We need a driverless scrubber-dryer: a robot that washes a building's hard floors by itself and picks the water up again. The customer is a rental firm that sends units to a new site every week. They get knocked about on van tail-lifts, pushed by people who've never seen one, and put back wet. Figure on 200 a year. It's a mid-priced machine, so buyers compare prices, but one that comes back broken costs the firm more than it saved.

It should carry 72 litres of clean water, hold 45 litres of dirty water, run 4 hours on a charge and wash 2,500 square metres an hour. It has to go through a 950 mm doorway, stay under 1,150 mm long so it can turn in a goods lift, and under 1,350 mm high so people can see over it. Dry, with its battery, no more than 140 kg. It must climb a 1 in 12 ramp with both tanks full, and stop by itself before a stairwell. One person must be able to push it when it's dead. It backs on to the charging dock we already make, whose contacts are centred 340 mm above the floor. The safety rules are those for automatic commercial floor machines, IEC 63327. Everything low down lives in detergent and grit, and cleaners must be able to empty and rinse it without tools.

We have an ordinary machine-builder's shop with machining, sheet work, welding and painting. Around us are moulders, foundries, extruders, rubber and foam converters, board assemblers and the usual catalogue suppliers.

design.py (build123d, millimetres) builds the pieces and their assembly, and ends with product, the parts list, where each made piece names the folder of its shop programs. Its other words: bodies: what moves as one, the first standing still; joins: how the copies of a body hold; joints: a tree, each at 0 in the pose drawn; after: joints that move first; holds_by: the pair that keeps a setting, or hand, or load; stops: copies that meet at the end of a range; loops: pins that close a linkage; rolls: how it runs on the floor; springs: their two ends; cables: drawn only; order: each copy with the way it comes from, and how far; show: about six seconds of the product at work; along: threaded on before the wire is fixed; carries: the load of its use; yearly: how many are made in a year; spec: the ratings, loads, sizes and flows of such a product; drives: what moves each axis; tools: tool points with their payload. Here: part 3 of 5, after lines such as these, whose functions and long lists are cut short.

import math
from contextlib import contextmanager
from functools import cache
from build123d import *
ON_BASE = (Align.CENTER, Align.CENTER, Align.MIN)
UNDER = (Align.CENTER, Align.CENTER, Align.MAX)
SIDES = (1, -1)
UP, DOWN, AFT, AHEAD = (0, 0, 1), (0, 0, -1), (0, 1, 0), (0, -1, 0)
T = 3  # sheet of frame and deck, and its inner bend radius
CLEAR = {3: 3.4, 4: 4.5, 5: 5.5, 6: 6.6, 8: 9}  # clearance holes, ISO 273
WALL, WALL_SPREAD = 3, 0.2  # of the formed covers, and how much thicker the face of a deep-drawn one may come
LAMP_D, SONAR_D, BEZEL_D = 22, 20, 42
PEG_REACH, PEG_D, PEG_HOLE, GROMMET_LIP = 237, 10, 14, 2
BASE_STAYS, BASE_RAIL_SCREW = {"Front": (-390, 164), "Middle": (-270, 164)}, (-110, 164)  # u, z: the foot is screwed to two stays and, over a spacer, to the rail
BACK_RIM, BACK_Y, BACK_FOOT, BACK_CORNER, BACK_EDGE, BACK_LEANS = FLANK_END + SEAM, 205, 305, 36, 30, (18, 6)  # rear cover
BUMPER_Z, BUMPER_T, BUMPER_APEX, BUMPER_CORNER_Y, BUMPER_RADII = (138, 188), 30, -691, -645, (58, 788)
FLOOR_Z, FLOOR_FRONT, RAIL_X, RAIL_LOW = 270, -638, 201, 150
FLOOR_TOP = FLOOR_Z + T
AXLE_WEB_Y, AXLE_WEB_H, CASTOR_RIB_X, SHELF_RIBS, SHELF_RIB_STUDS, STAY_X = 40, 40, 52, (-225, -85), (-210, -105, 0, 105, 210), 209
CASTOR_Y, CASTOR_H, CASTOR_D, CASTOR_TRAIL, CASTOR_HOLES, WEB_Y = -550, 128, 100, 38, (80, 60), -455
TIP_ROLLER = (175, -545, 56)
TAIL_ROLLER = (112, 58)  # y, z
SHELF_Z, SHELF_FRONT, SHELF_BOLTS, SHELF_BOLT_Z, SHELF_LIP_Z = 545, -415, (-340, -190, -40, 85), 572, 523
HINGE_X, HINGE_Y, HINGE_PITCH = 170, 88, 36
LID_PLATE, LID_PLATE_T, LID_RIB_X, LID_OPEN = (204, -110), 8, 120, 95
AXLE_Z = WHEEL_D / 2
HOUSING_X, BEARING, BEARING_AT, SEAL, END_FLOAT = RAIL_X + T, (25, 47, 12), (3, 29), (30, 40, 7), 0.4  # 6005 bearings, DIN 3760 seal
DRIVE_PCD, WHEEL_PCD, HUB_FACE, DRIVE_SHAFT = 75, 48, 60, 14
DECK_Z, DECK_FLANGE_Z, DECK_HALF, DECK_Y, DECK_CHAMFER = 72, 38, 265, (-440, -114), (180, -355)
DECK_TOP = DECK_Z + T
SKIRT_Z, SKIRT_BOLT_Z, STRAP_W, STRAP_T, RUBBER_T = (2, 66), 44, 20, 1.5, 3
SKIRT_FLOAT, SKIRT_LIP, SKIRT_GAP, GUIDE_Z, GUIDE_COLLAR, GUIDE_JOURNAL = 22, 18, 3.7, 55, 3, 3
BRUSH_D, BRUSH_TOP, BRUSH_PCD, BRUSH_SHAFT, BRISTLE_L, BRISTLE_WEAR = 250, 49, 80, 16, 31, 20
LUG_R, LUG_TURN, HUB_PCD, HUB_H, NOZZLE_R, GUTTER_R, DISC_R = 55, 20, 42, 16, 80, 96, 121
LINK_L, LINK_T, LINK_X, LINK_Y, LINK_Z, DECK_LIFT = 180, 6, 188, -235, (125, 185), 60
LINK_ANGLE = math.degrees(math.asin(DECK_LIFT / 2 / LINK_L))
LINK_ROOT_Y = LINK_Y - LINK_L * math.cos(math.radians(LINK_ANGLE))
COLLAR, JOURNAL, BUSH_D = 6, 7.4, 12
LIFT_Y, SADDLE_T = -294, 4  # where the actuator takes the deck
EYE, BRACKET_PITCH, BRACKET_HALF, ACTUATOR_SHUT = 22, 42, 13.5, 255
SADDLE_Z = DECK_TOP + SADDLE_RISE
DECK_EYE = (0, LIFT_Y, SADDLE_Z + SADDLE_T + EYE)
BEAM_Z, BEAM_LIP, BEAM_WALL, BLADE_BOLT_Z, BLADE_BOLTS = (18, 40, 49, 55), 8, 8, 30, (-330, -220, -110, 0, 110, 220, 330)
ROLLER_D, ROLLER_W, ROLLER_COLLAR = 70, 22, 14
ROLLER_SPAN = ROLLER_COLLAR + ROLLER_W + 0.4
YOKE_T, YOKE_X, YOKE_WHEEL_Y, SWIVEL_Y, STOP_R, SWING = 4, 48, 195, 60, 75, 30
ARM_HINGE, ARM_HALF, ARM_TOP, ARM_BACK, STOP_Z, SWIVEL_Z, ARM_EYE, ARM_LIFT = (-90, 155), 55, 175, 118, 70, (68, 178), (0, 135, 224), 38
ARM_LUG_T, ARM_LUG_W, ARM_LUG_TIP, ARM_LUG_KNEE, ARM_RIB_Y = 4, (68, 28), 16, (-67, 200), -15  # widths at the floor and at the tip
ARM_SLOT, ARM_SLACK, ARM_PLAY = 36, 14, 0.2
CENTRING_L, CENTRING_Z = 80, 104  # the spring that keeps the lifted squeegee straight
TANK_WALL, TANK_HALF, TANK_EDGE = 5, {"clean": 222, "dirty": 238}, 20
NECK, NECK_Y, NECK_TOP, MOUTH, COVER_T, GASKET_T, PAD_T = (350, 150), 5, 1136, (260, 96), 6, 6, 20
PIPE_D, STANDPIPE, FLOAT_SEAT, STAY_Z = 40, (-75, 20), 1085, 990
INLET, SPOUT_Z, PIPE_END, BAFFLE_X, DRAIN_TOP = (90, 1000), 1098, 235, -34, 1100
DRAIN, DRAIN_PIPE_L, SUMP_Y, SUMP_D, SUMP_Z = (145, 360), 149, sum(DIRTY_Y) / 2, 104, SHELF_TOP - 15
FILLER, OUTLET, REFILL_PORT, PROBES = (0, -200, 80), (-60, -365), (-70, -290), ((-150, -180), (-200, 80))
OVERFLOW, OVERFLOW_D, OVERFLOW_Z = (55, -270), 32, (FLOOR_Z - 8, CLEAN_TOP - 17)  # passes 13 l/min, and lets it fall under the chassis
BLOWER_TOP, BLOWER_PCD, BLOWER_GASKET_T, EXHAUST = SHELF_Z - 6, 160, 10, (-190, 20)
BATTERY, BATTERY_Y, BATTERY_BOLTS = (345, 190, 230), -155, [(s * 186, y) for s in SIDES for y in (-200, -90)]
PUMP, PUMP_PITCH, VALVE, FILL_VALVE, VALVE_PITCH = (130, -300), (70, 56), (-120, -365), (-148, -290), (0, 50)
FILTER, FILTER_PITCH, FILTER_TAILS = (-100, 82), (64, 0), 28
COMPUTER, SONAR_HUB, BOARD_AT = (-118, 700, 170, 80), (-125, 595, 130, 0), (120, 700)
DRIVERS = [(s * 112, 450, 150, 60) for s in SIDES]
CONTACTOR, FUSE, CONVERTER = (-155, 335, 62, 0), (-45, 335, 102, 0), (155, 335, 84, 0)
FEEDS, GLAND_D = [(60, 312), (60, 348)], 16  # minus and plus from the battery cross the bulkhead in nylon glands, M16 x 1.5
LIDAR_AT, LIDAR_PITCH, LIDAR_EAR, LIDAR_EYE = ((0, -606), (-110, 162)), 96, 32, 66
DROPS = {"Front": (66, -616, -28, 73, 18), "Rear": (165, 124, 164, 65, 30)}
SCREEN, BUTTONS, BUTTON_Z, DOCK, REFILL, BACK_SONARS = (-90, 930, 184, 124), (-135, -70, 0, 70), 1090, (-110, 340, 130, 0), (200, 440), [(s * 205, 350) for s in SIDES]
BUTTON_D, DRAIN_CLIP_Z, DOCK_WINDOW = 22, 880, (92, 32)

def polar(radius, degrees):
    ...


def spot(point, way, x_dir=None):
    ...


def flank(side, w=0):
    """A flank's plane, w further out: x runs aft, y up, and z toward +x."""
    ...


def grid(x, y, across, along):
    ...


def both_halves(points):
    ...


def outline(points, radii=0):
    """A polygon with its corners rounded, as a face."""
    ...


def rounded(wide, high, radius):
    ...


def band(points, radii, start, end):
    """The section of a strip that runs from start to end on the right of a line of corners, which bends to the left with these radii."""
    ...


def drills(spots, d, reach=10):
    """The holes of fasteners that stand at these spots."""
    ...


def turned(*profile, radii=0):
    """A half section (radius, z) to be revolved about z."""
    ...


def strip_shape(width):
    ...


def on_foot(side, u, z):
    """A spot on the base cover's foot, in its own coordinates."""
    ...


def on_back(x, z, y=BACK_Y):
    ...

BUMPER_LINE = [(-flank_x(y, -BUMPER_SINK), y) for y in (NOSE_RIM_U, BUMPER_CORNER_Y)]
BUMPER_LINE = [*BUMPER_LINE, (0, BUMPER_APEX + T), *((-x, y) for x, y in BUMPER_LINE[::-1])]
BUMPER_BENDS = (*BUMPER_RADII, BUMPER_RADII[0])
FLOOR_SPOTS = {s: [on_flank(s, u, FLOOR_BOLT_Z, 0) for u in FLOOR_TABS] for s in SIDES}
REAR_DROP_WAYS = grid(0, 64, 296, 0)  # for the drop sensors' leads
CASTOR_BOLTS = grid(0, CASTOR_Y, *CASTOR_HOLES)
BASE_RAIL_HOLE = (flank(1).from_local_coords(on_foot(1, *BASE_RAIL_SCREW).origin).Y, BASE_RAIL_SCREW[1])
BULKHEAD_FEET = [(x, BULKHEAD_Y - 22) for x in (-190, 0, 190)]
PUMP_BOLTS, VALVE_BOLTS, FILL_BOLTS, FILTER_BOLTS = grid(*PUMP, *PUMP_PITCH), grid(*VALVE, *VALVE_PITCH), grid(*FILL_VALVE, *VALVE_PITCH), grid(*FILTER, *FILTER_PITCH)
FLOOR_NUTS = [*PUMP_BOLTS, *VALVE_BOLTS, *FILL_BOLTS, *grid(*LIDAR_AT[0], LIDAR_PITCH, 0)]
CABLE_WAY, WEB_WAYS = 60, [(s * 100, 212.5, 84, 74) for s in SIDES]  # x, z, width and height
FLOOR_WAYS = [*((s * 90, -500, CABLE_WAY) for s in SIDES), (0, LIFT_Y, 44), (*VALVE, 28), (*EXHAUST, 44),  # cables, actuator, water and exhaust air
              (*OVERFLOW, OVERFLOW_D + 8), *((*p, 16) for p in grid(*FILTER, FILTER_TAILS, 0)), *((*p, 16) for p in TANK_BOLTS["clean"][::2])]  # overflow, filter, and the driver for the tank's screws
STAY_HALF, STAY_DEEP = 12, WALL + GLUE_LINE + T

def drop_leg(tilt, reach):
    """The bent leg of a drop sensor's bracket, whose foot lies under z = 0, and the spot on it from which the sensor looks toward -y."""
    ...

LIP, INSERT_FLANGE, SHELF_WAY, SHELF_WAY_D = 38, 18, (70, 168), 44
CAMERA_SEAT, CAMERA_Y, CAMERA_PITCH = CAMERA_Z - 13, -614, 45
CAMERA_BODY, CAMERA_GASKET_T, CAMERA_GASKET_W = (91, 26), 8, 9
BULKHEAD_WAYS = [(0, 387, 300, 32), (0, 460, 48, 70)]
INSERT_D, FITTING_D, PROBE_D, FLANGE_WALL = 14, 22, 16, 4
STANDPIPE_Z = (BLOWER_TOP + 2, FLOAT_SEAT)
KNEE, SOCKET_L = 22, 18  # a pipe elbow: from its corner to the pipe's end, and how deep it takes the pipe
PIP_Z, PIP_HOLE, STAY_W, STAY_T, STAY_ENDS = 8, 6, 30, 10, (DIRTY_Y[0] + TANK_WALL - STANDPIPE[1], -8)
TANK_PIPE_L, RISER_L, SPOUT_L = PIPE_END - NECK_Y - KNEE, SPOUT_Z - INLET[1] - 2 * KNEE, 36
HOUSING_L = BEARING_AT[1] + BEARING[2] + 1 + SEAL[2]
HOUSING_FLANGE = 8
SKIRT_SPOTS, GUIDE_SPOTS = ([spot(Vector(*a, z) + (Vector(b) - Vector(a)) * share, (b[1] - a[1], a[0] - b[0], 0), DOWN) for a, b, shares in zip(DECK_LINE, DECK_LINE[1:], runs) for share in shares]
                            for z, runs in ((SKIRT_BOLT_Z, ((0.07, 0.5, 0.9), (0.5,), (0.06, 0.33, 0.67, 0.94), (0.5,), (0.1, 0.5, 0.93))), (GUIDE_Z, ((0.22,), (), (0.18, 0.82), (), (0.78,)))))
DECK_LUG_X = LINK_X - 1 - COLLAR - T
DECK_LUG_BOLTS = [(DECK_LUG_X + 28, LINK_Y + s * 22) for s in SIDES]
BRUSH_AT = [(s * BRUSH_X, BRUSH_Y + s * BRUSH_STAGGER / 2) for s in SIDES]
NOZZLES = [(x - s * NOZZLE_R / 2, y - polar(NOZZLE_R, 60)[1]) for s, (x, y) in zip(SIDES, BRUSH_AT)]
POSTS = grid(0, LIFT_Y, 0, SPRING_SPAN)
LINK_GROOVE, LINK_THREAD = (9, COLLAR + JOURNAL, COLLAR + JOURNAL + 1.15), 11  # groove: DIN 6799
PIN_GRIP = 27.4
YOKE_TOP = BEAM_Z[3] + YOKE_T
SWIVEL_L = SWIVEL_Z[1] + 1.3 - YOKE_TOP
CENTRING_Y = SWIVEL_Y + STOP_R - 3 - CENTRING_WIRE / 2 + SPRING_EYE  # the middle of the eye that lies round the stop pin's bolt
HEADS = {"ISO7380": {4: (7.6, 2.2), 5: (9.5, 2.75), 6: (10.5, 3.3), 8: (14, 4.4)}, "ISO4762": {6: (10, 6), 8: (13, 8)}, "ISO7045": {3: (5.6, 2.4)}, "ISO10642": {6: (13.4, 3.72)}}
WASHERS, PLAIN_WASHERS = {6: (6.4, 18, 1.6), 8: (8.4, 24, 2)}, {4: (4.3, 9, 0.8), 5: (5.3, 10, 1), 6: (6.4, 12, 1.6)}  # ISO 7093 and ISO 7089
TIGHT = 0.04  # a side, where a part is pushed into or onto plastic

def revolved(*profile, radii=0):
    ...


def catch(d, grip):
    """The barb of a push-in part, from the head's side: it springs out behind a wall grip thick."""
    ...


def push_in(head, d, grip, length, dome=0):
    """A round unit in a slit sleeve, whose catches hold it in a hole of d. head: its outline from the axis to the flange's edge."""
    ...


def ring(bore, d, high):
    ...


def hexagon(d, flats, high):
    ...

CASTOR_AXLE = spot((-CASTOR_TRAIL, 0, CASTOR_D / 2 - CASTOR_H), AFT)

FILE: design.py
@cache
def make_actuator_bracket():
    with BuildPart() as bracket:
        with BuildSketch(Plane.YZ):
            add(outline(both_halves([(13, 0), (9, EYE + 9)]), (0, 8, 8, 0)))
            with Locations((0, EYE)):
                Circle(3.05, mode=Mode.SUBTRACT)
        extrude(amount=BRACKET_HALF, both=True)
        Box(2 * (BRACKET_HALF - T), 40, 80, mode=Mode.SUBTRACT)
        extrude(rounded(2 * BRACKET_HALF, BRACKET_PITCH + 18, 5), amount=T, dir=UP)
        with GridLocations(0, BRACKET_PITCH, 1, 2):
            Hole(CLEAR[6] / 2)
    return bracket.part


HINGE_PIN = Axis((0, 0, 8), AFT)


def hinge_leaf(side, low, high):
    with BuildPart() as part:
        extrude(outline([(side * 8.3, -30), (side * 30, -30), (side * 30, 30), (side * 8.3, 30)], (0, 3, 3, 0)), amount=7, dir=UP)
        with Locations((0, (low + high) / 2, 0)):
            Box(8.4, high - low, 7, align=(Align.MIN if side > 0 else Align.MAX, Align.CENTER, Align.MIN))
        with Locations(spot((0, low, 8), AFT)):
            Cylinder(8, high - low, align=ON_BASE)
        with Locations(*((side * HINGE_PITCH / 2, s * HINGE_PITCH / 2, 7) for s in SIDES)):
            CounterSinkHole(3.2, HEADS["ISO10642"][6][0] / 2, counter_sink_angle=90)
    return part.part


@cache
def make_hinge_fixed_leaf():
    with BuildPart() as part:
        add([hinge_leaf(-1, -30, 7), Solid.make_cylinder(4, 22, spot((0, 7, 8), AFT))])
    return part.part


@cache
def make_hinge_moving_leaf():
    with BuildPart() as part:
        add([hinge_leaf(1, 7.2, 30), Solid.make_box(6, 22.8, 4, Plane((-11, 7.2, 7))).rotate(HINGE_PIN, LID_OPEN)])  # its lug stops on the fixed leaf
        add(Solid.make_cylinder(4.02, 23, spot((0, 7, 8), AFT)), mode=Mode.SUBTRACT)
    return part.part


@cache
def make_bumper_strip():
    with BuildPart() as strip:
        extrude(Pos(0, 0, BUMPER_Z[0]) * band(BUMPER_LINE, BUMPER_BENDS, T, T + BUMPER_T), amount=BUMPER_Z[1] - BUMPER_Z[0], dir=UP)
        outer = Wire(band(BUMPER_LINE, BUMPER_BENDS, T + BUMPER_T, 2 * BUMPER_T).edges())
        fillet([e for e in strip.edges() if abs(e.tangent_at(0.5).Z) < 0.5 and outer.distance_to((*tuple(e @ 0.5)[:2], 0)) < 0.1], 11)
    return strip.part


# ======== Bought units: water and air
def barb(at, length=18, d=10):
    """A hose tail whose mouth is at this spot."""
    return Solid.make_cylinder(d / 2, length, at.offset(-length))


@cache
def make_tank_insert():
    return revolved((4, T), (INSERT_FLANGE / 2, T), (INSERT_FLANGE / 2, 0), (INSERT_D / 2, 0), (INSERT_D / 2, -16), (0, -16), (0, -13), (4, -13))


TAIL = 33  # from a tank's wall to the mouth of its fitting


@cache
def make_tank_fitting():
    return revolved((3.5, TAIL), (5, TAIL), (5, 8), (16, 8), (16, 0), (FITTING_D / 2, 0), (FITTING_D / 2, -TANK_WALL), (9, -TANK_WALL), (3.5, 4))


def pipe_flange(d):
    r = d / 2
    return revolved((r, T), (r + 13, T), (r + 13, 0), (r + FLANGE_WALL, 0), (r + FLANGE_WALL, -TANK_WALL), (r, -TANK_WALL))


@cache
def make_pipe_flange():
    return pipe_flange(PIPE_D)


@cache
def make_overflow_flange():
    return pipe_flange(OVERFLOW_D)


@cache
def make_pipe_elbow():
    """Its corner is the origin, and its sockets open toward z and x."""
    legs = [spot((0, 0, 0), way) for way in (UP, (1, 0, 0))]
    mitre = Plane((0, 0, 0), z_dir=(-1, 0, 1))
    r, reach = PIPE_D / 2, KNEE + SOCKET_L
    leg = revolved((r - 2, -reach), (r + 4, -reach), (r + 4, reach), (r, reach), (r, KNEE), (r - 2, KNEE))
    with BuildPart() as part:
        add([(at * leg.solid()).split(mitre, keep) for at, keep in zip(legs, (Keep.TOP, Keep.BOTTOM))])
    return part.part


@cache
def make_filler_cap():
    r = FILLER[2] / 2
    with BuildPart() as cap:
        revolve(turned((1.5, 14), (r + 6, 14), (r + 8, 12), (r + 8, 0), (r, 0), *catch(2 * r, TANK_WALL + 0.3), (r, -12), (r - 2, -12), (r - 2, 11), (1.5, 11)), Axis.Z)  # vented in the middle
    return cap.part


PROBE_HEAD = 12


@cache
def make_level_probe():
    return revolved((0, PROBE_HEAD), (13, PROBE_HEAD), (13, GROMMET_LIP), (5, GROMMET_LIP), (5, -540), (0, -540))


def grommet(hole, bore, wall):
    r, lip = hole / 2, GROMMET_LIP
    return revolved((bore / 2, lip), (r + 2, lip), (r + 2, 0), (r, 0), (r, -wall), (r + 1.5, -wall), (r - 1, -wall - lip), (bore / 2, -wall - lip))


@cache
def make_cable_grommet():
    return grommet(CABLE_WAY, CABLE_WAY - 6, T)


@cache
def make_shelf_grommet():
    return grommet(SHELF_WAY_D, SHELF_WAY_D - 6, T)


@cache
def make_peg_grommet():
    return grommet(PEG_HOLE, PEG_D, T)


@cache
def make_probe_grommet():
    return grommet(PROBE_D, 9.2, TANK_WALL)  # the probe squeezes it by 12%


@cache
def make_cable_gland():
    """With its seal and dome nut, closed on a 9 mm lead. Its thread lines the hole in the sheet."""
    with BuildPart() as gland:
        revolve(turned((5.4, -8), (GLAND_D / 2, -8), (GLAND_D / 2, 7), (9, 7), (9, 22), (4.5, 22), (4.5, 15), (5.4, 5), radii=(0, 0, 0, 0, 3)), Axis.Z)
        for z, high in ((0, 4.5), (5.5, 8)):
            with Locations((0, 0, z)):
                add(hexagon(GLAND_D - 2, 19, high))
    return gland.part


@cache
def make_gland_nut():
    return hexagon(GLAND_D, 22, 5)


def edging(wide, high):
    """Lines a cable way in a sheet."""
    with BuildPart() as part:
        for by, start, end in ((2, 0, 1.5), (0, -T, 0), (1.5, -T - 1.5, -T)):
            extrude(Pos(0, 0, start) * rounded(wide + 2 * by, high + 2 * by, 12 + by), amount=end - start, dir=UP)
        extrude(rounded(wide - 2, high - 2, 11), amount=6, both=True, mode=Mode.SUBTRACT)
    return part.part


@cache
def make_long_edging():
    return edging(*BULKHEAD_WAYS[0][2:])


@cache
def make_short_edging():
    return edging(*BULKHEAD_WAYS[1][2:])


@cache
def make_web_edging():
    return edging(*WEB_WAYS[0][2:])


FLOAT_OFFSET, FLOAT_D, CAGE_R, CAGE_H, CAGE_SPIGOT, CAGE_BEAD, HEAD_SOCKET = -68, 60, 44, 108, 9, 0.6, 15


@cache
def make_float_head():
    """A return bend with the float's seat, fused on the standpipe's end, which is its origin: the seat is the only way in to the blower."""
    r, spigot = PIPE_D / 2, CAGE_R - 2.1
    with BuildPart() as head:
        for wall, mode in ((0, Mode.ADD), (2, Mode.SUBTRACT)):
            with BuildSketch(Plane.XY.offset(wall)):
                with Locations((FLOAT_OFFSET / 2, 0)):
                    SlotCenterToCenter(-FLOAT_OFFSET, 48 - 2 * wall)
            extrude(amount=27 - 2 * wall, mode=mode)
        revolve(turned((r, 0), (r + 3, 0), (r + 3, -HEAD_SOCKET), (r + 0.5, -HEAD_SOCKET), (r, 1 - HEAD_SOCKET)), Axis.Z)
        with Locations((FLOAT_OFFSET, 0, 0)):
            add(revolved((0, 0), (0, 2), (CAGE_R, 2), (CAGE_R, 0), (spigot - CAGE_BEAD, 0), (spigot - CAGE_BEAD, -3.1), (spigot, -3.7), (spigot, 2 - CAGE_SPIGOT),
                         (spigot - 1, -CAGE_SPIGOT), (spigot - 3, -CAGE_SPIGOT), (spigot - 3, 0)))
        with Locations((0, 0, 0), (FLOAT_OFFSET, 0, 0)):
            Cylinder(r - 2, 6, mode=Mode.SUBTRACT)
    return head.part


@cache
def make_float_cage():
    """Snaps on under the seat, which is its origin; for cleaning it is pulled down and taken round the standpipe. The ball rests 53 short of the seat, under the air stream:
    25 l/s lose 10 Pa in the windows, and it takes 100 to lift the ball."""
    bore = CAGE_R - 2
    with BuildPart() as cage:
        revolve(turned((bore, 0), (CAGE_R, 0), (CAGE_R, -CAGE_H), (8, -CAGE_H), (8, 2 - CAGE_H), (bore, 2 - CAGE_H), (bore, -3.6), (bore - CAGE_BEAD, -3), (bore - CAGE_BEAD, -2)), Axis.Z)
        with Locations((0, 0, -CAGE_H / 2 - 2)):
            with PolarLocations(bore, 8):
                Box(10, 26, CAGE_H - 16, mode=Mode.SUBTRACT)
    return cage.part


@cache
def make_float_ball():
    with BuildPart() as ball:
        Sphere(FLOAT_D / 2)
    return ball.part


@cache
def make_debris_basket():
    """Its end and its upper half, toward y, are a closed hood: the stream leaves it downward."""
    with BuildPart() as basket:
        revolve(turned((PIPE_D / 2 + 0.15, -15), (22, -15), (22, 0), (28, 0), (28, 54), (0, 54), (0, 52), (26, 52), (26, 2), (PIPE_D / 2 - 2, 2), (PIPE_D / 2 - 2, 0), (PIPE_D / 2 + 0.15, 0)), Axis.Z)
        with Locations((0, 0, 27)):
            with PolarLocations(27, 6, 210, 144):
                Box(6, 8, 44, mode=Mode.SUBTRACT)
        with PolarLocations(21, 4, 45):
            Box(6, 3, 15, align=UNDER, mode=Mode.SUBTRACT)
        add([Solid.make_cone(PIP_HOLE / 2 - 1, PIP_HOLE / 2, 1.6, spot((s * (PIPE_D / 2 - 0.7), 0, -PIP_Z), (s, 0, 0))) for s in SIDES])
    return basket.part


ELBOW_R, ELBOW_DROP, CUFF, CUFF_D = 28, 70, 22, PIPE_D + 6


def elbow(length):
    """A cuff on a pipe's end, which turns toward x and runs on so far."""
    with BuildPart() as part:
        with BuildLine():
            FilletPolyline((0, 0, -CUFF), (0, 0, ELBOW_R + 1), (length, 0, ELBOW_R + 1), radius=ELBOW_R)
        with BuildSketch(Plane.XY.offset(-CUFF)):
            Circle(CUFF_D / 2)
            Circle(PIPE_D / 2 - 0.4, mode=Mode.SUBTRACT)
        sweep()
    return part.part


@cache
def make_suction_elbow():
    return elbow(ELBOW_DROP)


@cache
def make_drain_hose():
    length = DRAIN_TOP - DRAIN[1]
    with BuildPart() as hose:
        add([elbow(length), Solid.make_cylinder(CUFF_D / 2 + 3, 25, spot((length, 0, ELBOW_R + 1), (1, 0, 0)))])  # with its screw cap
    return hose.part


@cache
def make_hose_clamp():
    with BuildPart() as clamp:
        add(ring(CUFF_D, CUFF_D + 1.6, 9))
        with Locations((-CUFF_D / 2 - 4.5, 0, 4.5)):
            Box(8, 18, 9)
    return clamp.part


DRAIN_Y = PIPE_END + ELBOW_R + 1


@cache
def make_hose_holder():
    """A sprung fork for the drain hose; its foot is z = 0."""
    high = DRAIN_Y - BACK_Y
    with BuildPart() as holder:
        with BuildSketch(Plane.XZ):
            add(outline(both_halves([(13, 0), (13, high - 20)])))
            with Locations((0, high)):
                Circle(CUFF_D / 2 + 2)
                Circle(CUFF_D / 2, mode=Mode.SUBTRACT)
                Rectangle(CUFF_D - 1.2, CUFF_D, align=(Align.CENTER, Align.MIN), mode=Mode.SUBTRACT)
        extrude(amount=9, both=True)
        Cylinder(2, 10, align=ON_BASE, mode=Mode.SUBTRACT)
    return holder.part


BLOWER_OUTLET, BLOWER_PLUG = spot((-88, 0, -25), (-1, 0, 0)), spot((55, 0, -110), (1, 0, 0))


@cache
def make_blower():
    """Hangs by three rubber feet, its inlet at the origin."""
    with BuildPart() as blower:
        revolve(turned((22, 0), (72, 0), (72, -50), (45, -56), (45, -130), (38, -138), (0, -138), (0, -100), (5.05, -100), (5.05, -47), (69, -47), (69, -8), (22, -8)), Axis.Z)
        with PolarLocations(BLOWER_PCD / 2, 3):
            with Locations((-1, 0, -T)):
                Box(20, 20, T, align=ON_BASE)
            Cylinder(9, SHELF_Z - BLOWER_TOP, align=ON_BASE)
            Cylinder(CLEAR[6] / 2, 30, mode=Mode.SUBTRACT)
        add([barb(BLOWER_OUTLET, 21, 36), barb(BLOWER_PLUG, 12, 14)])
        add(barb(BLOWER_OUTLET, 24, 32), mode=Mode.SUBTRACT)
    return blower.part


@cache
def make_impeller():
    with BuildPart() as impeller:
        revolve(turned((0, -99.5), (5, -99.5), (5, -42), (60, -42), (60, -40), (9, -40), (6, -30), (0, -30)), Axis.Z)
        with Locations((0, 0, -40)):
            with PolarLocations(40, 7):
                Box(38, 1.5, 30, rotation=(0, 0, 35), align=ON_BASE)
    return impeller.part


@cache
def make_muffler():
    """Pushed on the blower's outlet, whose axis meets its own at the origin; it blows down through the floor."""
    mouth = spot((STANDPIPE[0] + BLOWER_OUTLET.origin.X - EXHAUST[0] + 12, 0, 0), (1, 0, 0))
    with BuildPart() as muffler:
        revolve(turned((0, 26), (24, 26), (24, -30), (30, -40), (30, -200), (20, -215), (20, -235), (0, -235)), Axis.Z)
        add(barb(mouth, 30, 41))
        revolve(turned((0, 22), (18, 22), (18, -235), (0, -235)), Axis.Z, mode=Mode.SUBTRACT)
        add(barb(mouth, 30, 36 - 2 * TIGHT), mode=Mode.SUBTRACT)
    return muffler.part


def footed(unit, wide, high, margin=7):
    """The foot of a unit that M4 screws hold at these pitches."""
    with BuildPart() as foot:
        extrude(rounded(max(wide, unit[-2] + 2 * margin), max(high, unit[-1] + 2 * margin), 4), amount=T, dir=UP)
        with Locations(*grid(0, 0, *unit[-2:])):
            Hole(CLEAR[4] / 2)
    return foot.part


PUMP_IN, PUMP_OUT, PUMP_PLUG = spot((0, -20, 66), UP), spot((-43, 0, 27), (-1, 0, 0)), spot((0, 11, 118), UP)


@cache
def make_pump():
    with BuildPart() as pump:
        add(footed(PUMP_PITCH, 0, 0))
        extrude(rounded(50, 62, 8), amount=48, dir=UP)
        add([barb(PUMP_IN), barb(PUMP_OUT), barb(PUMP_PLUG, 6), barb(PUMP_PLUG.offset(-6), 64, 38)])
    return pump.part


VALVE_IN, VALVE_OUT, VALVE_PLUG = spot((34, 0, 27), (1, 0, 0)), [spot((s * 6, 0, -16), DOWN) for s in SIDES], spot((0, 0, 78), UP)


def solenoid_valve(*outlets):
    with BuildPart() as valve:
        add(footed(VALVE_PITCH, 34, 0))
        extrude(rounded(32, 34, 5), amount=38, dir=UP)
        add([barb(VALVE_IN), *outlets, barb(VALVE_PLUG, 6), barb(VALVE_PLUG.offset(-6), 34, 30)])
    return valve.part


@cache
def make_valve():
    return solenoid_valve(*(barb(at, 16, 6) for at in VALVE_OUT))


FILL_OUT = spot((-34, 0, 27), (-1, 0, 0))


@cache
def make_fill_valve():
    return solenoid_valve(barb(FILL_OUT))


FILTER_PORTS = [spot((*p, -T - 18), DOWN) for p in grid(0, 0, FILTER_TAILS, 0)]


@cache
def make_filter():
    """Hangs under the floor, in reach from behind: head with the shut-off cock, screw-on bowl, and the cock that drains the clean tank."""
    with BuildPart() as part:
        add(footed(FILTER_PITCH, 0, 44))
        revolve(turned((0, T), (24, T), (24, 45), (21, 45), (21, 100), (9, 108), (9, 128), (5, 128), (5, 140), (0, 140)), Axis.Z)
        add([barb(at, T + 18) for at in FILTER_PORTS])
        for r, z in ((22, 24), (8, 118)):
            with Locations((0, -r, z)):
                Box(5, 18, 18, align=(Align.CENTER, Align.MAX, Align.CENTER))  # the cocks' wings
    return part.part


NOZZLE_H = 20


@cache
def make_nozzle():
    return revolved((2, NOZZLE_H), (3, NOZZLE_H), (3, 4), (8, 4), (8, 0), (5, 0), *catch(10, T + 0.2), (3.5, -16), (2, -16))


def ports(count, pitch, high, rows=(0,)):
    return [spot(((k - (count - 1) / 2) * pitch, y, high), UP) for y in rows for k in range(count)]


def electric_box(unit, size, sockets, fins=0):
    """A case on a foot, with a row of keyed sockets on its face."""
    with BuildPart() as box:
        add(footed(unit, *size[:2]))
        extrude(rounded(*size[:2], 4), amount=size[2], dir=UP)
        if fins:
            with Locations((0, size[1] / 2, size[2])):
                with GridLocations(size[0] / (fins + 1), 0, fins, 1):
                    Box(size[0] / (fins + 1) / 2, size[1], 20, mode=Mode.SUBTRACT)
        add([barb(at, 8, 11) for at in sockets])
    return box.part


COMPUTER_PORTS, HUB_PORTS, DRIVER_PORTS = ports(6, 20, 53, (-35,)), ports(6, 15, 32, (10, -10)), ports(8, 17, 46, (-25,))
CONTACTOR_PORTS, FUSE_PORTS, CONVERTER_PORTS = ports(3, 15, 62, (10, -10))[:5], ports(5, 17, 42), ports(2, 30, 32)
FEED_PORTS = [spot((25, y, 42), UP) for y in (-13, 13)]  # the fuse block's shrouded terminals for the battery: minus and plus


@cache
def make_computer():
    return electric_box(COMPUTER, (156, 110, 45), COMPUTER_PORTS, 9)


@cache
def make_sonar_hub():
    return electric_box(SONAR_HUB, (110, 46, 24), HUB_PORTS)


@cache
def make_motor_driver():
    return electric_box(DRIVERS[0], (138, 80, 38), DRIVER_PORTS, 8)


@cache
def make_contactor():
    return electric_box(CONTACTOR, (46, 44, 54), CONTACTOR_PORTS)


@cache
def make_fuse_block():
    return electric_box(FUSE, (86, 44, 34), FUSE_PORTS)


@cache
def make_converter():
    return electric_box(CONVERTER, (68, 44, 24), CONVERTER_PORTS)


BATTERY_PORTS = [spot((BATTERY[0] / 2 + 10, y, z), (1, 0, 0)) for y, z in ((-60, 105), (-60, 160), (60, 190), (-20, 200), (20, 160))]  # minus, plus, charging, CAN and on/off: all face the door


@cache
def make_battery():
    with BuildPart() as battery:
        extrude(rounded(*BATTERY[:2], 8), amount=BATTERY[2], dir=UP)
        extrude(rounded(2 * BATTERY_BOLTS[0][0] + 24, 140, 6), amount=T, dir=UP)
        with Locations(*((x, y - BATTERY_Y) for x, y in BATTERY_BOLTS)):
            Hole(CLEAR[6] / 2)
        add([barb(at, 10, 18) for at in BATTERY_PORTS])
    return battery.part


LIDAR_PLUG = spot((*polar(40, 30), 14), (*polar(1, 30), 0))


@cache
def make_lidar():
    with BuildPart() as lidar:
        revolve(turned((0, 0), (35, 0), (35, LIDAR_EYE - 14), (33, LIDAR_EYE - 14), (31, LIDAR_EYE + 16), (0, LIDAR_EYE + 16), radii=(0, 2, 0, 0, 4, 0)), Axis.Z)
        with BuildSketch(Plane.XY.offset(LIDAR_EAR)):
            SlotCenterToCenter(LIDAR_PITCH, 16)
            with GridLocations(LIDAR_PITCH, 0, 2, 1):
                Circle(CLEAR[4] / 2, mode=Mode.SUBTRACT)
        extrude(amount=4)
        add(barb(LIDAR_PLUG, 8, 11))
    return lidar.part


CAMERA_PLUG = spot((32, 11, 13), AFT)


@cache
def make_depth_camera():
    with BuildPart() as camera:
        with BuildSketch(Plane.XZ.offset(-11)):
            with Locations((0, 13)):
                SlotOverall(*CAMERA_BODY)
        extrude(amount=26)
        with GridLocations(CAMERA_PITCH, 0, 2, 1):
            Cylinder(1.5, 5, align=ON_BASE, mode=Mode.SUBTRACT)
        add(drills([spot((x, -15, 13), AHEAD) for x in (-30, -8, 12, 30)], 11, 0.6), mode=Mode.SUBTRACT)  # lenses
    return camera.part


SONAR_L, LAMP_L, BARREL_L = 14, 22, 36


@cache
def make_sonar():
    return push_in([(0, 1.5), (7.5, 1.5), (7.5, 2), (11, 2), (12, 0)], SONAR_D, WALL + 0.6, SONAR_L)


@cache
def make_lamp():
    return push_in([(0, 8), (17, 8), (17, 0)], LAMP_D, WALL + 1.3, LAMP_L, dome=7)


@cache
def make_light_strip():
    with BuildPart() as strip:
        extrude(strip_shape(10), amount=8, dir=UP)
    return strip.part


def barrel(*head):
    """A part for a 22 mm panel hole, threaded M22 x 1."""
    return revolved(*head, (14, 0), (BUTTON_D / 2, 0), (BUTTON_D / 2, -16), (9, -16), (9, -BARREL_L), (0, -BARREL_L))


@cache
def make_drop_sensor():
    return barrel((0, 2), (8, 2), (8, 3), (14, 3))


@cache
def make_stop_button():
    return barrel((0, 30), (14, 29), (20, 24), (20, 18), (10, 16), (10, 10), (14, 10))


@cache
def make_start_button():
    return barrel((0, 6), (9, 6), (9, 4), (13, 4))


@cache
def make_key_switch():
    with BuildPart() as switch:
        add(barrel((0, 8), (12, 8)))
        extrude(Plane.XZ * outline(both_halves([(5, 8), (11, 18), (11, 32)]), (0, 4, 8, 8, 4, 0)), amount=1.5, both=True)
    return switch.part


@cache
def make_brake_release():
    """Squeezed toward the push bar, it holds both wheel brakes off, with or without power; let go, it springs back. It pivots 25 below its cables, so that 30 at the grip
    pull them 7. The first 2 mm of the pull, before the cables are taut, force two contacts open, one in each channel of the stop circuit: the robot can't start or drive
    until the lever is home again."""
    with BuildPart() as lever:
        add(barrel((0, 4), (14, 4)))
        extrude(Pos(0, -8, 0) * rounded(32, 52, 8), amount=24, dir=UP)
        extrude(Pos(0, 0, 24) * outline(both_halves([(10, -30), (10, 60), (40, 70), (40, 90)]), 5), amount=8, dir=UP)
    return lever.part

@cache
def make_refill_inlet():
    return revolved((3.5, 4), (9, 22), (14, 22), (14, 0), (BUTTON_D / 2, 0), (BUTTON_D / 2, -16), (5, -16), (5, -BARREL_L), (3.5, -BARREL_L))


SCREEN_PLUG, DOCK_PLUG = spot((0, -69, -18), AHEAD), spot((0, 0, -20), DOWN)


@cache
def make_screen():
    """Screwed to the inside of the rear cover, its glass in the window."""
    with BuildPart() as screen:
        extrude(rounded(SCREEN[2] + 14, SCREEN[3] + 14, 6), amount=30, dir=DOWN)
        extrude(rounded(168, 108, 4), amount=WALL, dir=UP)
        with GridLocations(*SCREEN[2:], 2, 2):
            Cylinder(2, 10, align=UNDER, mode=Mode.SUBTRACT)
    return screen.part


@cache
def make_dock_block():
    with BuildPart() as block:
        add(footed(DOCK, 0, 44))
        extrude(rounded(88, 28, 5), amount=-DOCK_PLUG.origin.Z, dir=DOWN)
        extrude([Pos(s * 26, 0, T) * rounded(40, 28, 3) for s in SIDES], amount=3, dir=UP)  # the two poles
    return block.part


# ======== Where each copy sits, what holds it, and the order in which it goes in
AT, BODIES, JOINS, ORDER, BENCHES = {}, {"chassis": []}, [], [], []
HOME, ACROSS = Plane.XY, (1, 0, 0)
HANDS = dict(zip(SIDES, ("left", "right")))


def vector(v, digits=4):
    return [round(c, digits) + 0 for c in v]


def step(**words):
    (BENCHES[-1][1] if BENCHES else ORDER).append(words)


def place(name, spots, body=None):
    """Lists copies of a piece at these spots, and gives their names."""
    first = len(AT.setdefault(name, []))
    AT[name] += [s.location for s in spots]
    names = [f"{name}-{first + k + 1}" for k in range(len(spots))]
    BODIES.setdefault(body or (BENCHES[-1][0] if BENCHES else "chassis"), []).extend(names)
    return names


def fit(name, spots, way=None, travel=60, on=(), by="press", body=None, then=()):
    """Places copies, which come from way or along their own z (and before that by the moves of then, reversed), and joins them to what they sit on: one copy for all, or one each."""
    names, steps = place(name, spots, body), {}
    for k, (copy, s) in enumerate(zip(names, spots)):
        steps.setdefault(tuple(vector(way or s.z_dir * math.copysign(1, travel))), []).append(copy)
        if on:
            JOINS.append([copy, on[k % len(on)], by])
    for direction, copies in steps.items():
        step(put=copies, **({"path": [vector(Vector(direction) * abs(travel)), *map(vector, then)]} if then else {"from": list(direction), "travel": abs(travel)}))
    return names


def unit(way, travel, *parts):
    """Puts the parts of one bought unit in together: each is its name, its spot and its body."""
    names = [place(name, [at], body)[0] for name, at, body in parts]
    step(put=names, **({"path": way} if travel is None else {"from": vector(way), "travel": travel}))
    return names


@contextmanager
def bench(name, way, travel=None, body=None):
    """What is fitted inside is built aside, and then goes in as one: from way, or along a path."""
    BENCHES.append((body or (BENCHES[-1][0] if BENCHES else "chassis"), []))
    yield
    ORDER.append({"group": name, "steps": BENCHES.pop()[1]})
    step(put=[f"@{name}"], **({"path": way} if travel is None else {"from": vector(way), "travel": travel}))


def level(points, z, way=UP):
    return [spot((*p[:2], z), way, ACROSS) for p in points]


def behind(spots, grip):
    return [spot(s.offset(-grip).origin, -s.z_dir) for s in spots]


def out(spots, by):
    return [s.offset(by) for s in spots]


def on(plane, local):
    """A spot of a piece, with the piece standing on plane."""
    return Plane(plane.location * local.location)


def upright(side, x, t, y=0, z=0):
    """A plate of thickness t that stands along the robot, its inner face x from the middle."""
    return spot((x if side > 0 else -x - t, y, z), ACROSS, AFT)


def sideways(side, x, y, z):
    return spot((side * x, y, z), (side, 0, 0), UP)


def screws(kind, d, length, spots, body=None, then=()):
    return fit(f"{SCREW_NAMES[kind]} M{d}x{length}", spots, travel=length + (1 if then else 5), body=body, then=then)


def bolts(d, length, spots, grip, kind="ISO7380", body=None):
    screws(kind, d, length, spots, body)
    fit(f"Lock nut M{d}", behind(spots, grip), travel=length - grip + 5, body=body)


def cover_screws(d, length, spots):
    """Screws that bear on plastic stand on washers, are done up to 1 N m at most, and stay by their locking patch."""
    fit(f"Plain washer M{d}", spots, travel=8)
    screws("ISO7380", d, length, out(spots, PLAIN_WASHERS[d][2]))


def clinch(d, spots, sheet, grip=T, kind="Clinch nut"):
    """Nuts in the back of a sheet, for screws that stand grip away from it."""
    fit(f"{kind} M{d}", behind(spots, grip), travel=8, on=sheet)


def pivot(seat, length, screw, body=None, grip=None):
    """The washer and the screw on a sleeve of that length, whose collar stands on seat."""
    fit("Washer M6", [seat.offset(length)], travel=8, body=body)
    head = [seat.offset(length + WASHERS[6][2])]
    bolts(6, screw, head, length + WASHERS[6][2] + grip, body=body) if grip else screws("ISO7380", 6, screw, head, body)


def roller(name, seat, body, grip, nut_on_top=False):
    fit("Roller sleeve", [seat], body=body)
    wheel = fit("Roller", [seat.offset(ROLLER_COLLAR + 0.2)], body=name)
    if nut_on_top:
        fit("Washer M6", [seat.offset(ROLLER_SPAN)], travel=8, body=body)
        bolts(6, 55, behind([seat], grip), grip + ROLLER_SPAN + WASHERS[6][2], body=body)
    else:
        pivot(seat, ROLLER_SPAN, 50, body, grip)
    HINGES.append((name, body, name, seat.offset(ROLLER_COLLAR + ROLLER_W / 2).origin, seat.z_dir))
    return [name, *wheel]


def forked_roller(name, seat):
    """A roller whose sleeve is bolted between two cheeks of the chassis."""
    with bench(name, DOWN, 80):
        fit("Roller sleeve", [seat])
        fit("Roller", [seat.offset(ROLLER_COLLAR + 0.2)], body=name)
    bolts(6, 55, behind([seat], T), ROLLER_SPAN + 2 * T)
    HINGES.append((name, "chassis", name, seat.offset(ROLLER_COLLAR + ROLLER_W / 2).origin, seat.z_dir))


def actuator_pin(point, body, travel=35):
    pin = fit("Actuator pin", [spot(Vector(point) + Vector(BRACKET_HALF, 0, 0), ACROSS)], travel=travel, body=body)
    fit("E-clip", [spot(Vector(point) + Vector(BRACKET_HALF - PIN_GRIP - 0.72, 0, 0), ACROSS, AFT)], AFT, 20, body=body)
    return pin


def panel_part(name, spots):
    fit(name, spots, travel=BARREL_L + 5)
    fit("Panel nut", behind(spots, T), travel=BARREL_L)


SCREW_NAMES = {"ISO7380": "Button screw", "ISO4762": "Cap screw", "ISO7045": "Pan screw", "ISO10642": "Countersunk screw"}
HINGES, SLEEVE_L = [], COLLAR + JOURNAL  # hinges that turn freely: name, on, moves, at, axis

# ---- Chassis
FRONT_LIDAR = spot((*LIDAR_AT[0], FLOOR_TOP + LIDAR_EAR + 4), DOWN, (-1, 0, 0))
LINK_ROOTS = [(s, sideways(-s, -RAIL_X, LINK_ROOT_Y, z + DECK_LIFT / 2), z) for s in SIDES for z in LINK_Z]
ARM_SEATS = [sideways(s, ARM_HALF - T - 1 - ARM_PLAY - COLLAR, *ARM_HINGE) for s in SIDES]
TIP_SEATS = [sideways(-s, -TIP_ROLLER[0], *TIP_ROLLER[1:]) for s in SIDES]
TAIL_SEATS = [sideways(-s, -RAIL_X, *TAIL_ROLLER) for s in SIDES]
floor = fit("Floor", [HOME])
for d, points in ((6, BATTERY_BOLTS), (5, BULKHEAD_FEET), (4, FLOOR_NUTS)):
    clinch(d, level(points, FLOOR_TOP), floor)
clinch(4, level(FILTER_BOLTS, FLOOR_Z, DOWN), floor)
clinch(6, FLOOR_SPOTS[1] + FLOOR_SPOTS[-1], floor, 2 * T)
rails = fit("Rail", [upright(s, RAIL_X, T) for s in SIDES], DOWN, on=floor, by="weld")
web = fit("Castor web", [spot((0, WEB_Y + T, 0), AHEAD, ACROSS)], DOWN, on=floor, by="weld")
castor_ribs = fit("Castor rib", [upright(s, CASTOR_RIB_X, T) for s in SIDES], DOWN, on=web, by="weld")
axle_webs = fit("Axle web", [spot((0, y, 0), AHEAD, ACROSS) for y in (-AXLE_WEB_Y, AXLE_WEB_Y + T)], DOWN, 230, floor, "weld")
fit("Tail cheek", [upright(s, RAIL_X - ROLLER_SPAN - T, T) for s in SIDES], AFT, 100, axle_webs[1:], "weld")
with bench("front plate", DOWN, 60):
    front_plate = fit("Front plate", level([(0, 0)], CASTOR_H), on=web, by="weld")
    fit("Weld nut", level(CASTOR_BOLTS, CASTOR_H + T), on=front_plate, by="weld")
JOINS += [[a, b, "weld"] for these, those in ((front_plate + axle_webs, rails), (castor_ribs, floor + front_plate)) for a in these for b in those]
bumper_band = fit("Bumper band", [HOME], AHEAD, 250, front_plate, "weld")
for s, seat in zip(SIDES, ARM_SEATS):
    arm_lug = fit("Arm lug", [upright(s, abs(seat.origin.X) - ARM_LUG_T, ARM_LUG_T)], DOWN, on=floor, by="weld")
    JOINS += [[*arm_lug, axle_web, "weld"] for axle_web in axle_webs]
    clinch(6, [seat], arm_lug, ARM_LUG_T)
fit("Roller lug", [upright(s, TIP_ROLLER[0] - inward, T, *TIP_ROLLER[1:]) for s in SIDES for inward in (0, ROLLER_SPAN + T)], DOWN, on=front_plate, by="weld")
DROP_SPOTS = []
for end, (x, y, heading, *leg) in DROPS.items():
    feet = [spot((s * x, y, FLOOR_Z), UP, (*polar(1, s * heading), 0)) for s in SIDES]
    fit(f"{end} drop bracket", feet, DOWN, 20, floor, "weld")
    DROP_SPOTS += [on(foot, drop_leg(*leg)[1]) for foot in feet]
for name, (u, z) in BASE_STAYS.items():
    for s in SIDES:
        with bench(f"{HANDS[s]} {name.lower()} cover stay", (s, 0, 0), 60):
            clinch(6, [on(flank(s), on_foot(s, u, z))], fit(f"{name} cover stay", [spot((0, 0, z), (0, 0, s), (s, 0, 0))], on=[rails[s < 0]], by="weld"), STAY_DEEP)
clinch(6, [sideways(s, HOUSING_X, *BASE_RAIL_HOLE) for s in SIDES], rails)
with bench("dock bracket", UP, 60):
    clinch(4, [on_back(*p) for p in grid(*DOCK)], fit("Dock bracket", [HOME], on=floor, by="weld"), WALL + T)
for eye in DROP_SPOTS[:2]:
    fit("Panel nut", behind([eye], T), -eye.y_dir, 40, then=[(0, -140, 0)])
for eye in DROP_SPOTS[2:]:
    fit("Panel nut", behind([eye], T), -eye.y_dir, 45, then=[(-math.copysign(50, eye.origin.X), 0, 0), (0, 0, -40)])
fit("Drop sensor", DROP_SPOTS, travel=BARREL_L + 5)

# ---- Castor and anti-tip rollers
CASTOR = spot((0, CASTOR_Y, CASTOR_H), UP, AHEAD)
unit(DOWN, 60, ("Castor plate", spot(CASTOR.origin, UP, ACROSS), None), ("Castor fork", CASTOR, "castor fork"), ("Castor wheel", CASTOR, "castor wheel"))
screws("ISO7380", 8, 16, level(CASTOR_BOLTS, CASTOR_H - 3, DOWN))
HINGES += [("castor swivel", "chassis", "castor fork", CASTOR.origin, UP), ("castor wheel", "castor fork", "castor wheel", on(CASTOR, CASTOR_AXLE).origin, ACROSS)]
for hand, tip, tail in zip(HANDS.values(), TIP_SEATS, TAIL_SEATS):
    forked_roller(f"{hand} anti-tip roller", tip)
    forked_roller(f"{hand} tail roller", tail)

# ---- Traction
MOTORS, HUBS = ({s: sideways(s, x, 0, AXLE_Z) for s in SIDES} for x in (RAIL_X, HOUSING_X))
for s, hub in HUBS.items():
    wheel = f"{HANDS[s]} wheel"
    unit([[-7 * s, 0, 0], [0, 0, -120]], None, ("Traction motor", MOTORS[s], None), ("Traction output", MOTORS[s], wheel))
    with bench(f"{HANDS[s]} hub", hub.z_dir, 60):
        housing = fit("Bearing housing", [hub])
        fit("Shaft seal", [hub.offset(HOUSING_L - SEAL[2])], travel=12, on=housing)
        shaft = fit("Wheel shaft", [hub], body=wheel)
        for z in BEARING_AT[::-1]:  # the shaft stands on its flange, and a tube presses each bearing on by its inner ring
            _, inner = unit(-hub.z_dir, 50, ("Bearing outer ring", hub.offset(z), None), ("Bearing inner ring", hub.offset(z), wheel))
            JOINS.append([inner, *shaft, "press"])
            if z > BEARING_AT[0]:
                fit("Bearing spacer", [hub.offset(BEARING_AT[0] + BEARING[2])], travel=-40, body=wheel)
        fit("Circlip", [hub.offset(BEARING_AT[0] - 1.2)], travel=-10, on=shaft, by="snap", body=wheel)
    screws("ISO4762", 6, 20, [on(hub, level([polar(DRIVE_PCD / 2, 45 + 90 * k)], HOUSING_FLANGE)[0]) for k in range(4)])
    HINGES.append((wheel, "chassis", wheel, hub.offset(BEARING_AT[1]).origin, ACROSS))

# ---- Squeegee arm, swivel and yoke
SWIVEL, STOP_PIN = (0, SWIVEL_Y), (0, SWIVEL_Y + STOP_R)
with bench("squeegee arm", AFT, 260, "squeegee arm"):
    arm = fit("Squeegee arm", [HOME])
    stop_plate = fit("Stop plate", level([SWIVEL], STOP_Z), DOWN, 20, arm, "weld")
    swivel_tube = fit("Swivel tube", level([SWIVEL], SWIVEL_Z[0]), UP, 120, arm, "weld")
    JOINS.append([*swivel_tube, *stop_plate, "weld"])
    lift_lugs = fit("Lift lug", [upright(s, BRACKET_HALF - T, T) for s in SIDES], UP, on=arm, by="weld")
    fit("Spring tail", [upright(1, -T / 2, T)], AFT, on=arm, by="weld")
    fit("Swivel bush", level([SWIVEL], SWIVEL_Z[0], DOWN) + level([SWIVEL], SWIVEL_Z[1]), travel=15, on=swivel_tube)
    fit("Pivot bush", behind(ARM_SEATS, -COLLAR - ARM_PLAY - 1), travel=10, on=arm)
    fit("Pivot sleeve", ARM_SEATS, travel=-15, body="chassis")
    with bench("yoke", DOWN, 130, "squeegee"):
        fit("Yoke", [HOME])
        fit("Swivel pin", level([SWIVEL], YOKE_TOP))
        screws("ISO7380", 8, 16, level([SWIVEL], BEAM_Z[3], DOWN))
        stop_pin = fit("Roller sleeve", level([STOP_PIN], YOKE_TOP))
        YOKE_WHEELS = [roller(f"{HANDS[s]} squeegee wheel", sideways(s, YOKE_X, YOKE_WHEEL_Y, ROLLER_D / 2), "squeegee", YOKE_T) for s in SIDES]
    bolts(6, 60, level([STOP_PIN], BEAM_Z[3], DOWN), YOKE_T + ROLLER_SPAN, body="squeegee")
    fit("Washer M8", level([SWIVEL], YOKE_TOP + SWIVEL_L), body="squeegee")
    screws("ISO7380", 8, 16, level([SWIVEL], YOKE_TOP + SWIVEL_L + WASHERS[8][2]), "squeegee")
    centring = place("Centring spring", [spot((0, CENTRING_Y, CENTRING_Z), AFT, ACROSS)])
    step(put=centring, in_place="opened")
    fit("Lock nut M6", level([STOP_PIN], CENTRING_Z + 1.5), travel=12, body="squeegee")
for seat in ARM_SEATS:
    pivot(seat, SLEEVE_L, 25)
HINGES.append(("squeegee arm", "chassis", "squeegee arm", (0, *ARM_HINGE), ACROSS))

# ---- Brush deck on its four links
BRUSHES, LOOPS = dict(zip(SIDES, level(BRUSH_AT, DECK_TOP))), []
with bench("deck", DOWN, 220, "deck"):
    deck = fit("Deck plate", [HOME])
    clinch(6, GUIDE_SPOTS, deck, kind="Stainless clinch nut")
    with bench("skirt", DOWN, 80, "skirt"):
        skirt_strap = fit("Skirt strap", [HOME])
        clinch(5, SKIRT_SPOTS, skirt_strap, -SKIRT_GAP, kind="Stainless clinch nut")
        fit("Skirt", [HOME], UP, 80)
        cover_screws(5, 8, out(SKIRT_SPOTS, SKIRT_GAP + STRAP_T + RUBBER_T))
        guides = fit("Skirt guide", GUIDE_SPOTS, travel=-10, body="deck")
    for seat in GUIDE_SPOTS:
        pivot(seat, GUIDE_COLLAR + GUIDE_JOURNAL, 16)
    fit("Nozzle", level(NOZZLES, DECK_TOP), on=deck, by="snap")
    fit("Deck lug", [spot((0, LINK_Y, 0), UP, (s, 0, 0)) for s in SIDES])
    bolts(6, 16, level([(s * x, y) for s in SIDES for x, y in DECK_LUG_BOLTS], DECK_Z, DOWN), 2 * T)
    for s, root, z in LINK_ROOTS:
        name, seat = f"{HANDS[s]} {'lower' if z == LINK_Z[0] else 'upper'} link", sideways(s, DECK_LUG_X + T, LINK_Y, z)
        fit("Pivot sleeve", [seat], travel=20)
        with bench(name, seat.z_dir, 20, name):
            link = fit("Link", [spot(upright(s, LINK_X, LINK_T, root.origin.Y, root.origin.Z).origin, ACROSS, (0, *polar(1, -LINK_ANGLE)))])
            fit("Pivot bush", behind([root, seat], -COLLAR - 1), travel=10, on=link)
            fit("Link pin", [root], travel=-20, body="chassis")
            fit("Link clip", [spot(root.offset(LINK_GROOVE[1] + 0.02).origin, root.z_dir, (0, -s, 0))], UP, 20, body="chassis")
        pivot(seat, SLEEVE_L, 25, grip=T)
        HINGES.append((name, "chassis", name, root.offset(COLLAR + 4).origin, ACROSS))
        if (s, z) == (1, LINK_Z[0]):
            HINGES.append(("deck", name, "deck", seat.offset(COLLAR + 4).origin, ACROSS))
        else:
            LOOPS.append({"between": [name, "deck"], "at": vector(seat.offset(COLLAR + 4).origin), "axis": ACROSS})
    posts = fit("Spring post", level(POSTS, DECK_TOP))
    screws("ISO7380", 6, 12, level(POSTS, DECK_Z, DOWN))
    springs = fit("Deck spring", level(POSTS, DECK_TOP + T))
    with bench("saddle", UP, 60, "saddle"):
        saddle, feet = fit("Saddle", level([(0, LIFT_Y)], SADDLE_Z)), grid(0, LIFT_Y, 0, BRACKET_PITCH)
        fit("Actuator bracket", level([DECK_EYE], DECK_EYE[2] - EYE))
        bolts(6, 16, level(feet, SADDLE_Z, DOWN), SADDLE_T + T)
    keepers = fit("Washer M6", level(POSTS, SADDLE_Z + SADDLE_T))
    screws("ISO7380", 6, 12, level(POSTS, SADDLE_Z + SADDLE_T + WASHERS[6][2]))
    for s, at in BRUSHES.items():
        brush, foot = f"{HANDS[s]} brush", at.offset(BRUSH_TOP - DECK_TOP)
        unit(UP, 60, ("Brush motor", at, None), ("Brush output", at, brush))
        screws("ISO7380", 6, 12, [on(at, level([polar(BRUSH_PCD / 2, 45 + 90 * k)], -T, DOWN)[0]) for k in range(4)])
        fit("Brush hub", [foot.offset(T)], DOWN, body=brush)
        driver = fit("Brush driver", [foot if s > 0 else spot(foot.offset(T).origin, DOWN, ACROSS)], DOWN, body=brush)
        screws("ISO7380", 5, 16, [on(foot, level([polar(HUB_PCD / 2, 60 + 120 * k)], 0, DOWN)[0]) for k in range(3)], brush)
        screws("ISO7380", 6, 16, behind([foot], 0), brush)
        disc = [place(name, [at.offset(-DECK_TOP)], brush)[0] for name in ("Brush disc", "Bristles")]
        step(put=disc, turn={"at": vector(foot.origin), "axis": UP, "angle": s * LUG_TURN}, **{"from": DOWN}, travel=60)
        JOINS.append([disc[0], *driver, "snap"])
        HINGES.append((brush, "deck", brush, at.offset(10).origin, UP))
screws("ISO7380", 6, 12, behind([root for _, root, _ in LINK_ROOTS], T))

# ---- On the floor
BATTERY_SEAT, PUMP_SEAT, VALVE_SEAT = level([(0, BATTERY_Y), PUMP, VALVE], FLOOR_TOP)
FILL_SEAT, FILTER_SEAT = spot((*FILL_VALVE, FLOOR_TOP), UP, (-1, 0, 0)), level([FILTER], FLOOR_Z, DOWN)[0]
fit("Filter", [FILTER_SEAT], travel=30)
screws("ISO7380", 4, 10, level(FILTER_BOLTS, FLOOR_Z - T, DOWN))
fit("Peg grommet", level(REAR_DROP_WAYS, FLOOR_TOP), travel=10, on=floor, by="snap")
fit("Cable grommet", level(FLOOR_WAYS[:2], FLOOR_TOP), travel=10, on=floor, by="snap")
fit("Web edging", [spot((x, WEB_Y + T, z), AFT, ACROSS) for x, z, *_ in WEB_WAYS], travel=10, on=web, by="snap")
fit("Lidar", [FRONT_LIDAR], UP)
screws("ISO7380", 4, 10, level(grid(*LIDAR_AT[0], LIDAR_PITCH, 0), FLOOR_TOP + 4))
for name, seat, points in (("Pump", PUMP_SEAT, PUMP_BOLTS), ("Valve", VALVE_SEAT, VALVE_BOLTS), ("Fill valve", FILL_SEAT, FILL_BOLTS)):
    fit(name, [seat])
    screws("ISO7380", 4, 10, level(points, FLOOR_TOP + T))


# ---- Tanks: every pipe through a wall is welded into a flange, and the flange into the wall
def fit_out_clean(tank, holes):
    fit("Tank fitting", holes["fitting"], travel=20, on=tank, by="weld")
    fit("Filler cap", holes["filler"], travel=20, on=tank, by="snap")
    fit("Overflow pipe", level([OVERFLOW], OVERFLOW_Z[0]), DOWN, 600, fit("Overflow flange", holes["pipe"], travel=15, on=tank, by="weld"), "weld")


def fit_out_dirty(tank, holes):
    flanges = fit("Pipe flange", holes["pipe"], travel=15, on=tank, by="weld")
    stay = fit("Pipe stay", level([STANDPIPE], STAY_Z), AFT, 38, tank, "weld", then=[(0, 0, 160)])
    standpipe = fit("Standpipe", level([STANDPIPE], STANDPIPE_Z[0]), DOWN, 570, flanges[:1], "weld")
    to_mouth, seat = [(0, NECK_Y - STANDPIPE[1], 0), (0, 0, 200)], level([(STANDPIPE[0] + FLOAT_OFFSET, STANDPIPE[1])], FLOAT_SEAT)[0]
    head = fit("Float head", level([STANDPIPE], FLOAT_SEAT), UP, HEAD_SOCKET + 1, standpipe, "weld", then=[(90, 0, 0), *to_mouth])
    cage = unit([(0, 0, -CAGE_SPIGOT - 1), (0, -FLOAT_OFFSET, 0), (-2 * FLOAT_OFFSET, 0, 0), (0, FLOAT_OFFSET, 0), (2, 0, 0), *to_mouth], None,
                ("Float cage", seat, None), ("Float ball", seat.offset(1 - CAGE_H + FLOAT_D / 2), None))
    JOINS.extend([[*stay, *standpipe, "weld"], [cage[0], *head, "snap"]])
    inlet = fit("Tank pipe", [on_back(*INLET, NECK_Y + KNEE)], AFT, 140, flanges[1:2], "weld")
    low, high = (spot((INLET[0], NECK_Y, z), way, turn) for z, way, turn in ((INLET[1], UP, AFT), (SPOUT_Z, DOWN, (-1, 0, 0))))
    spout = spot(high.origin, high.x_dir, AHEAD).offset(KNEE)
    with bench("gooseneck", [[0, -SOCKET_L - 1, 0], [-10, 0, 0], [0, 0, 180]]):
        riser = fit("Riser", [low.offset(KNEE)], on=fit("Pipe elbow", [low], on=inlet, by="weld"), by="weld")
        mouth = fit("Spout", [spout], on=fit("Pipe elbow", [high], UP, on=riser, by="weld"), by="weld")
    fit("Debris basket", [spout.offset(SPOUT_L)], travel=17, on=mouth, by="snap", then=[(0, 0, 100)])
    DRAIN_PIPES.extend(fit("Drain pipe", [holes["pipe"][2].offset(-TANK_WALL)], travel=20, on=flanges[2:], by="weld"))
    INLET_PIPE.extend(inlet)


# ---- The shelf is fitted out on the bench: the tanks on it; blower, rear lidar and both actuators under it
BLOWER, REAR_LIDAR = level([STANDPIPE], BLOWER_TOP)[0], spot((*LIDAR_AT[1], SHELF_Z), DOWN, ACROSS)
DRAIN_PIPES, INLET_PIPE = [], []
LIFTS = {"deck": (DECK_EYE, AFT), "squeegee": (ARM_EYE, AHEAD)}
ACTUATORS = {name: spot((*eye[:2], SHELF_Z - EYE), DOWN, way) for name, (eye, way) in LIFTS.items()}
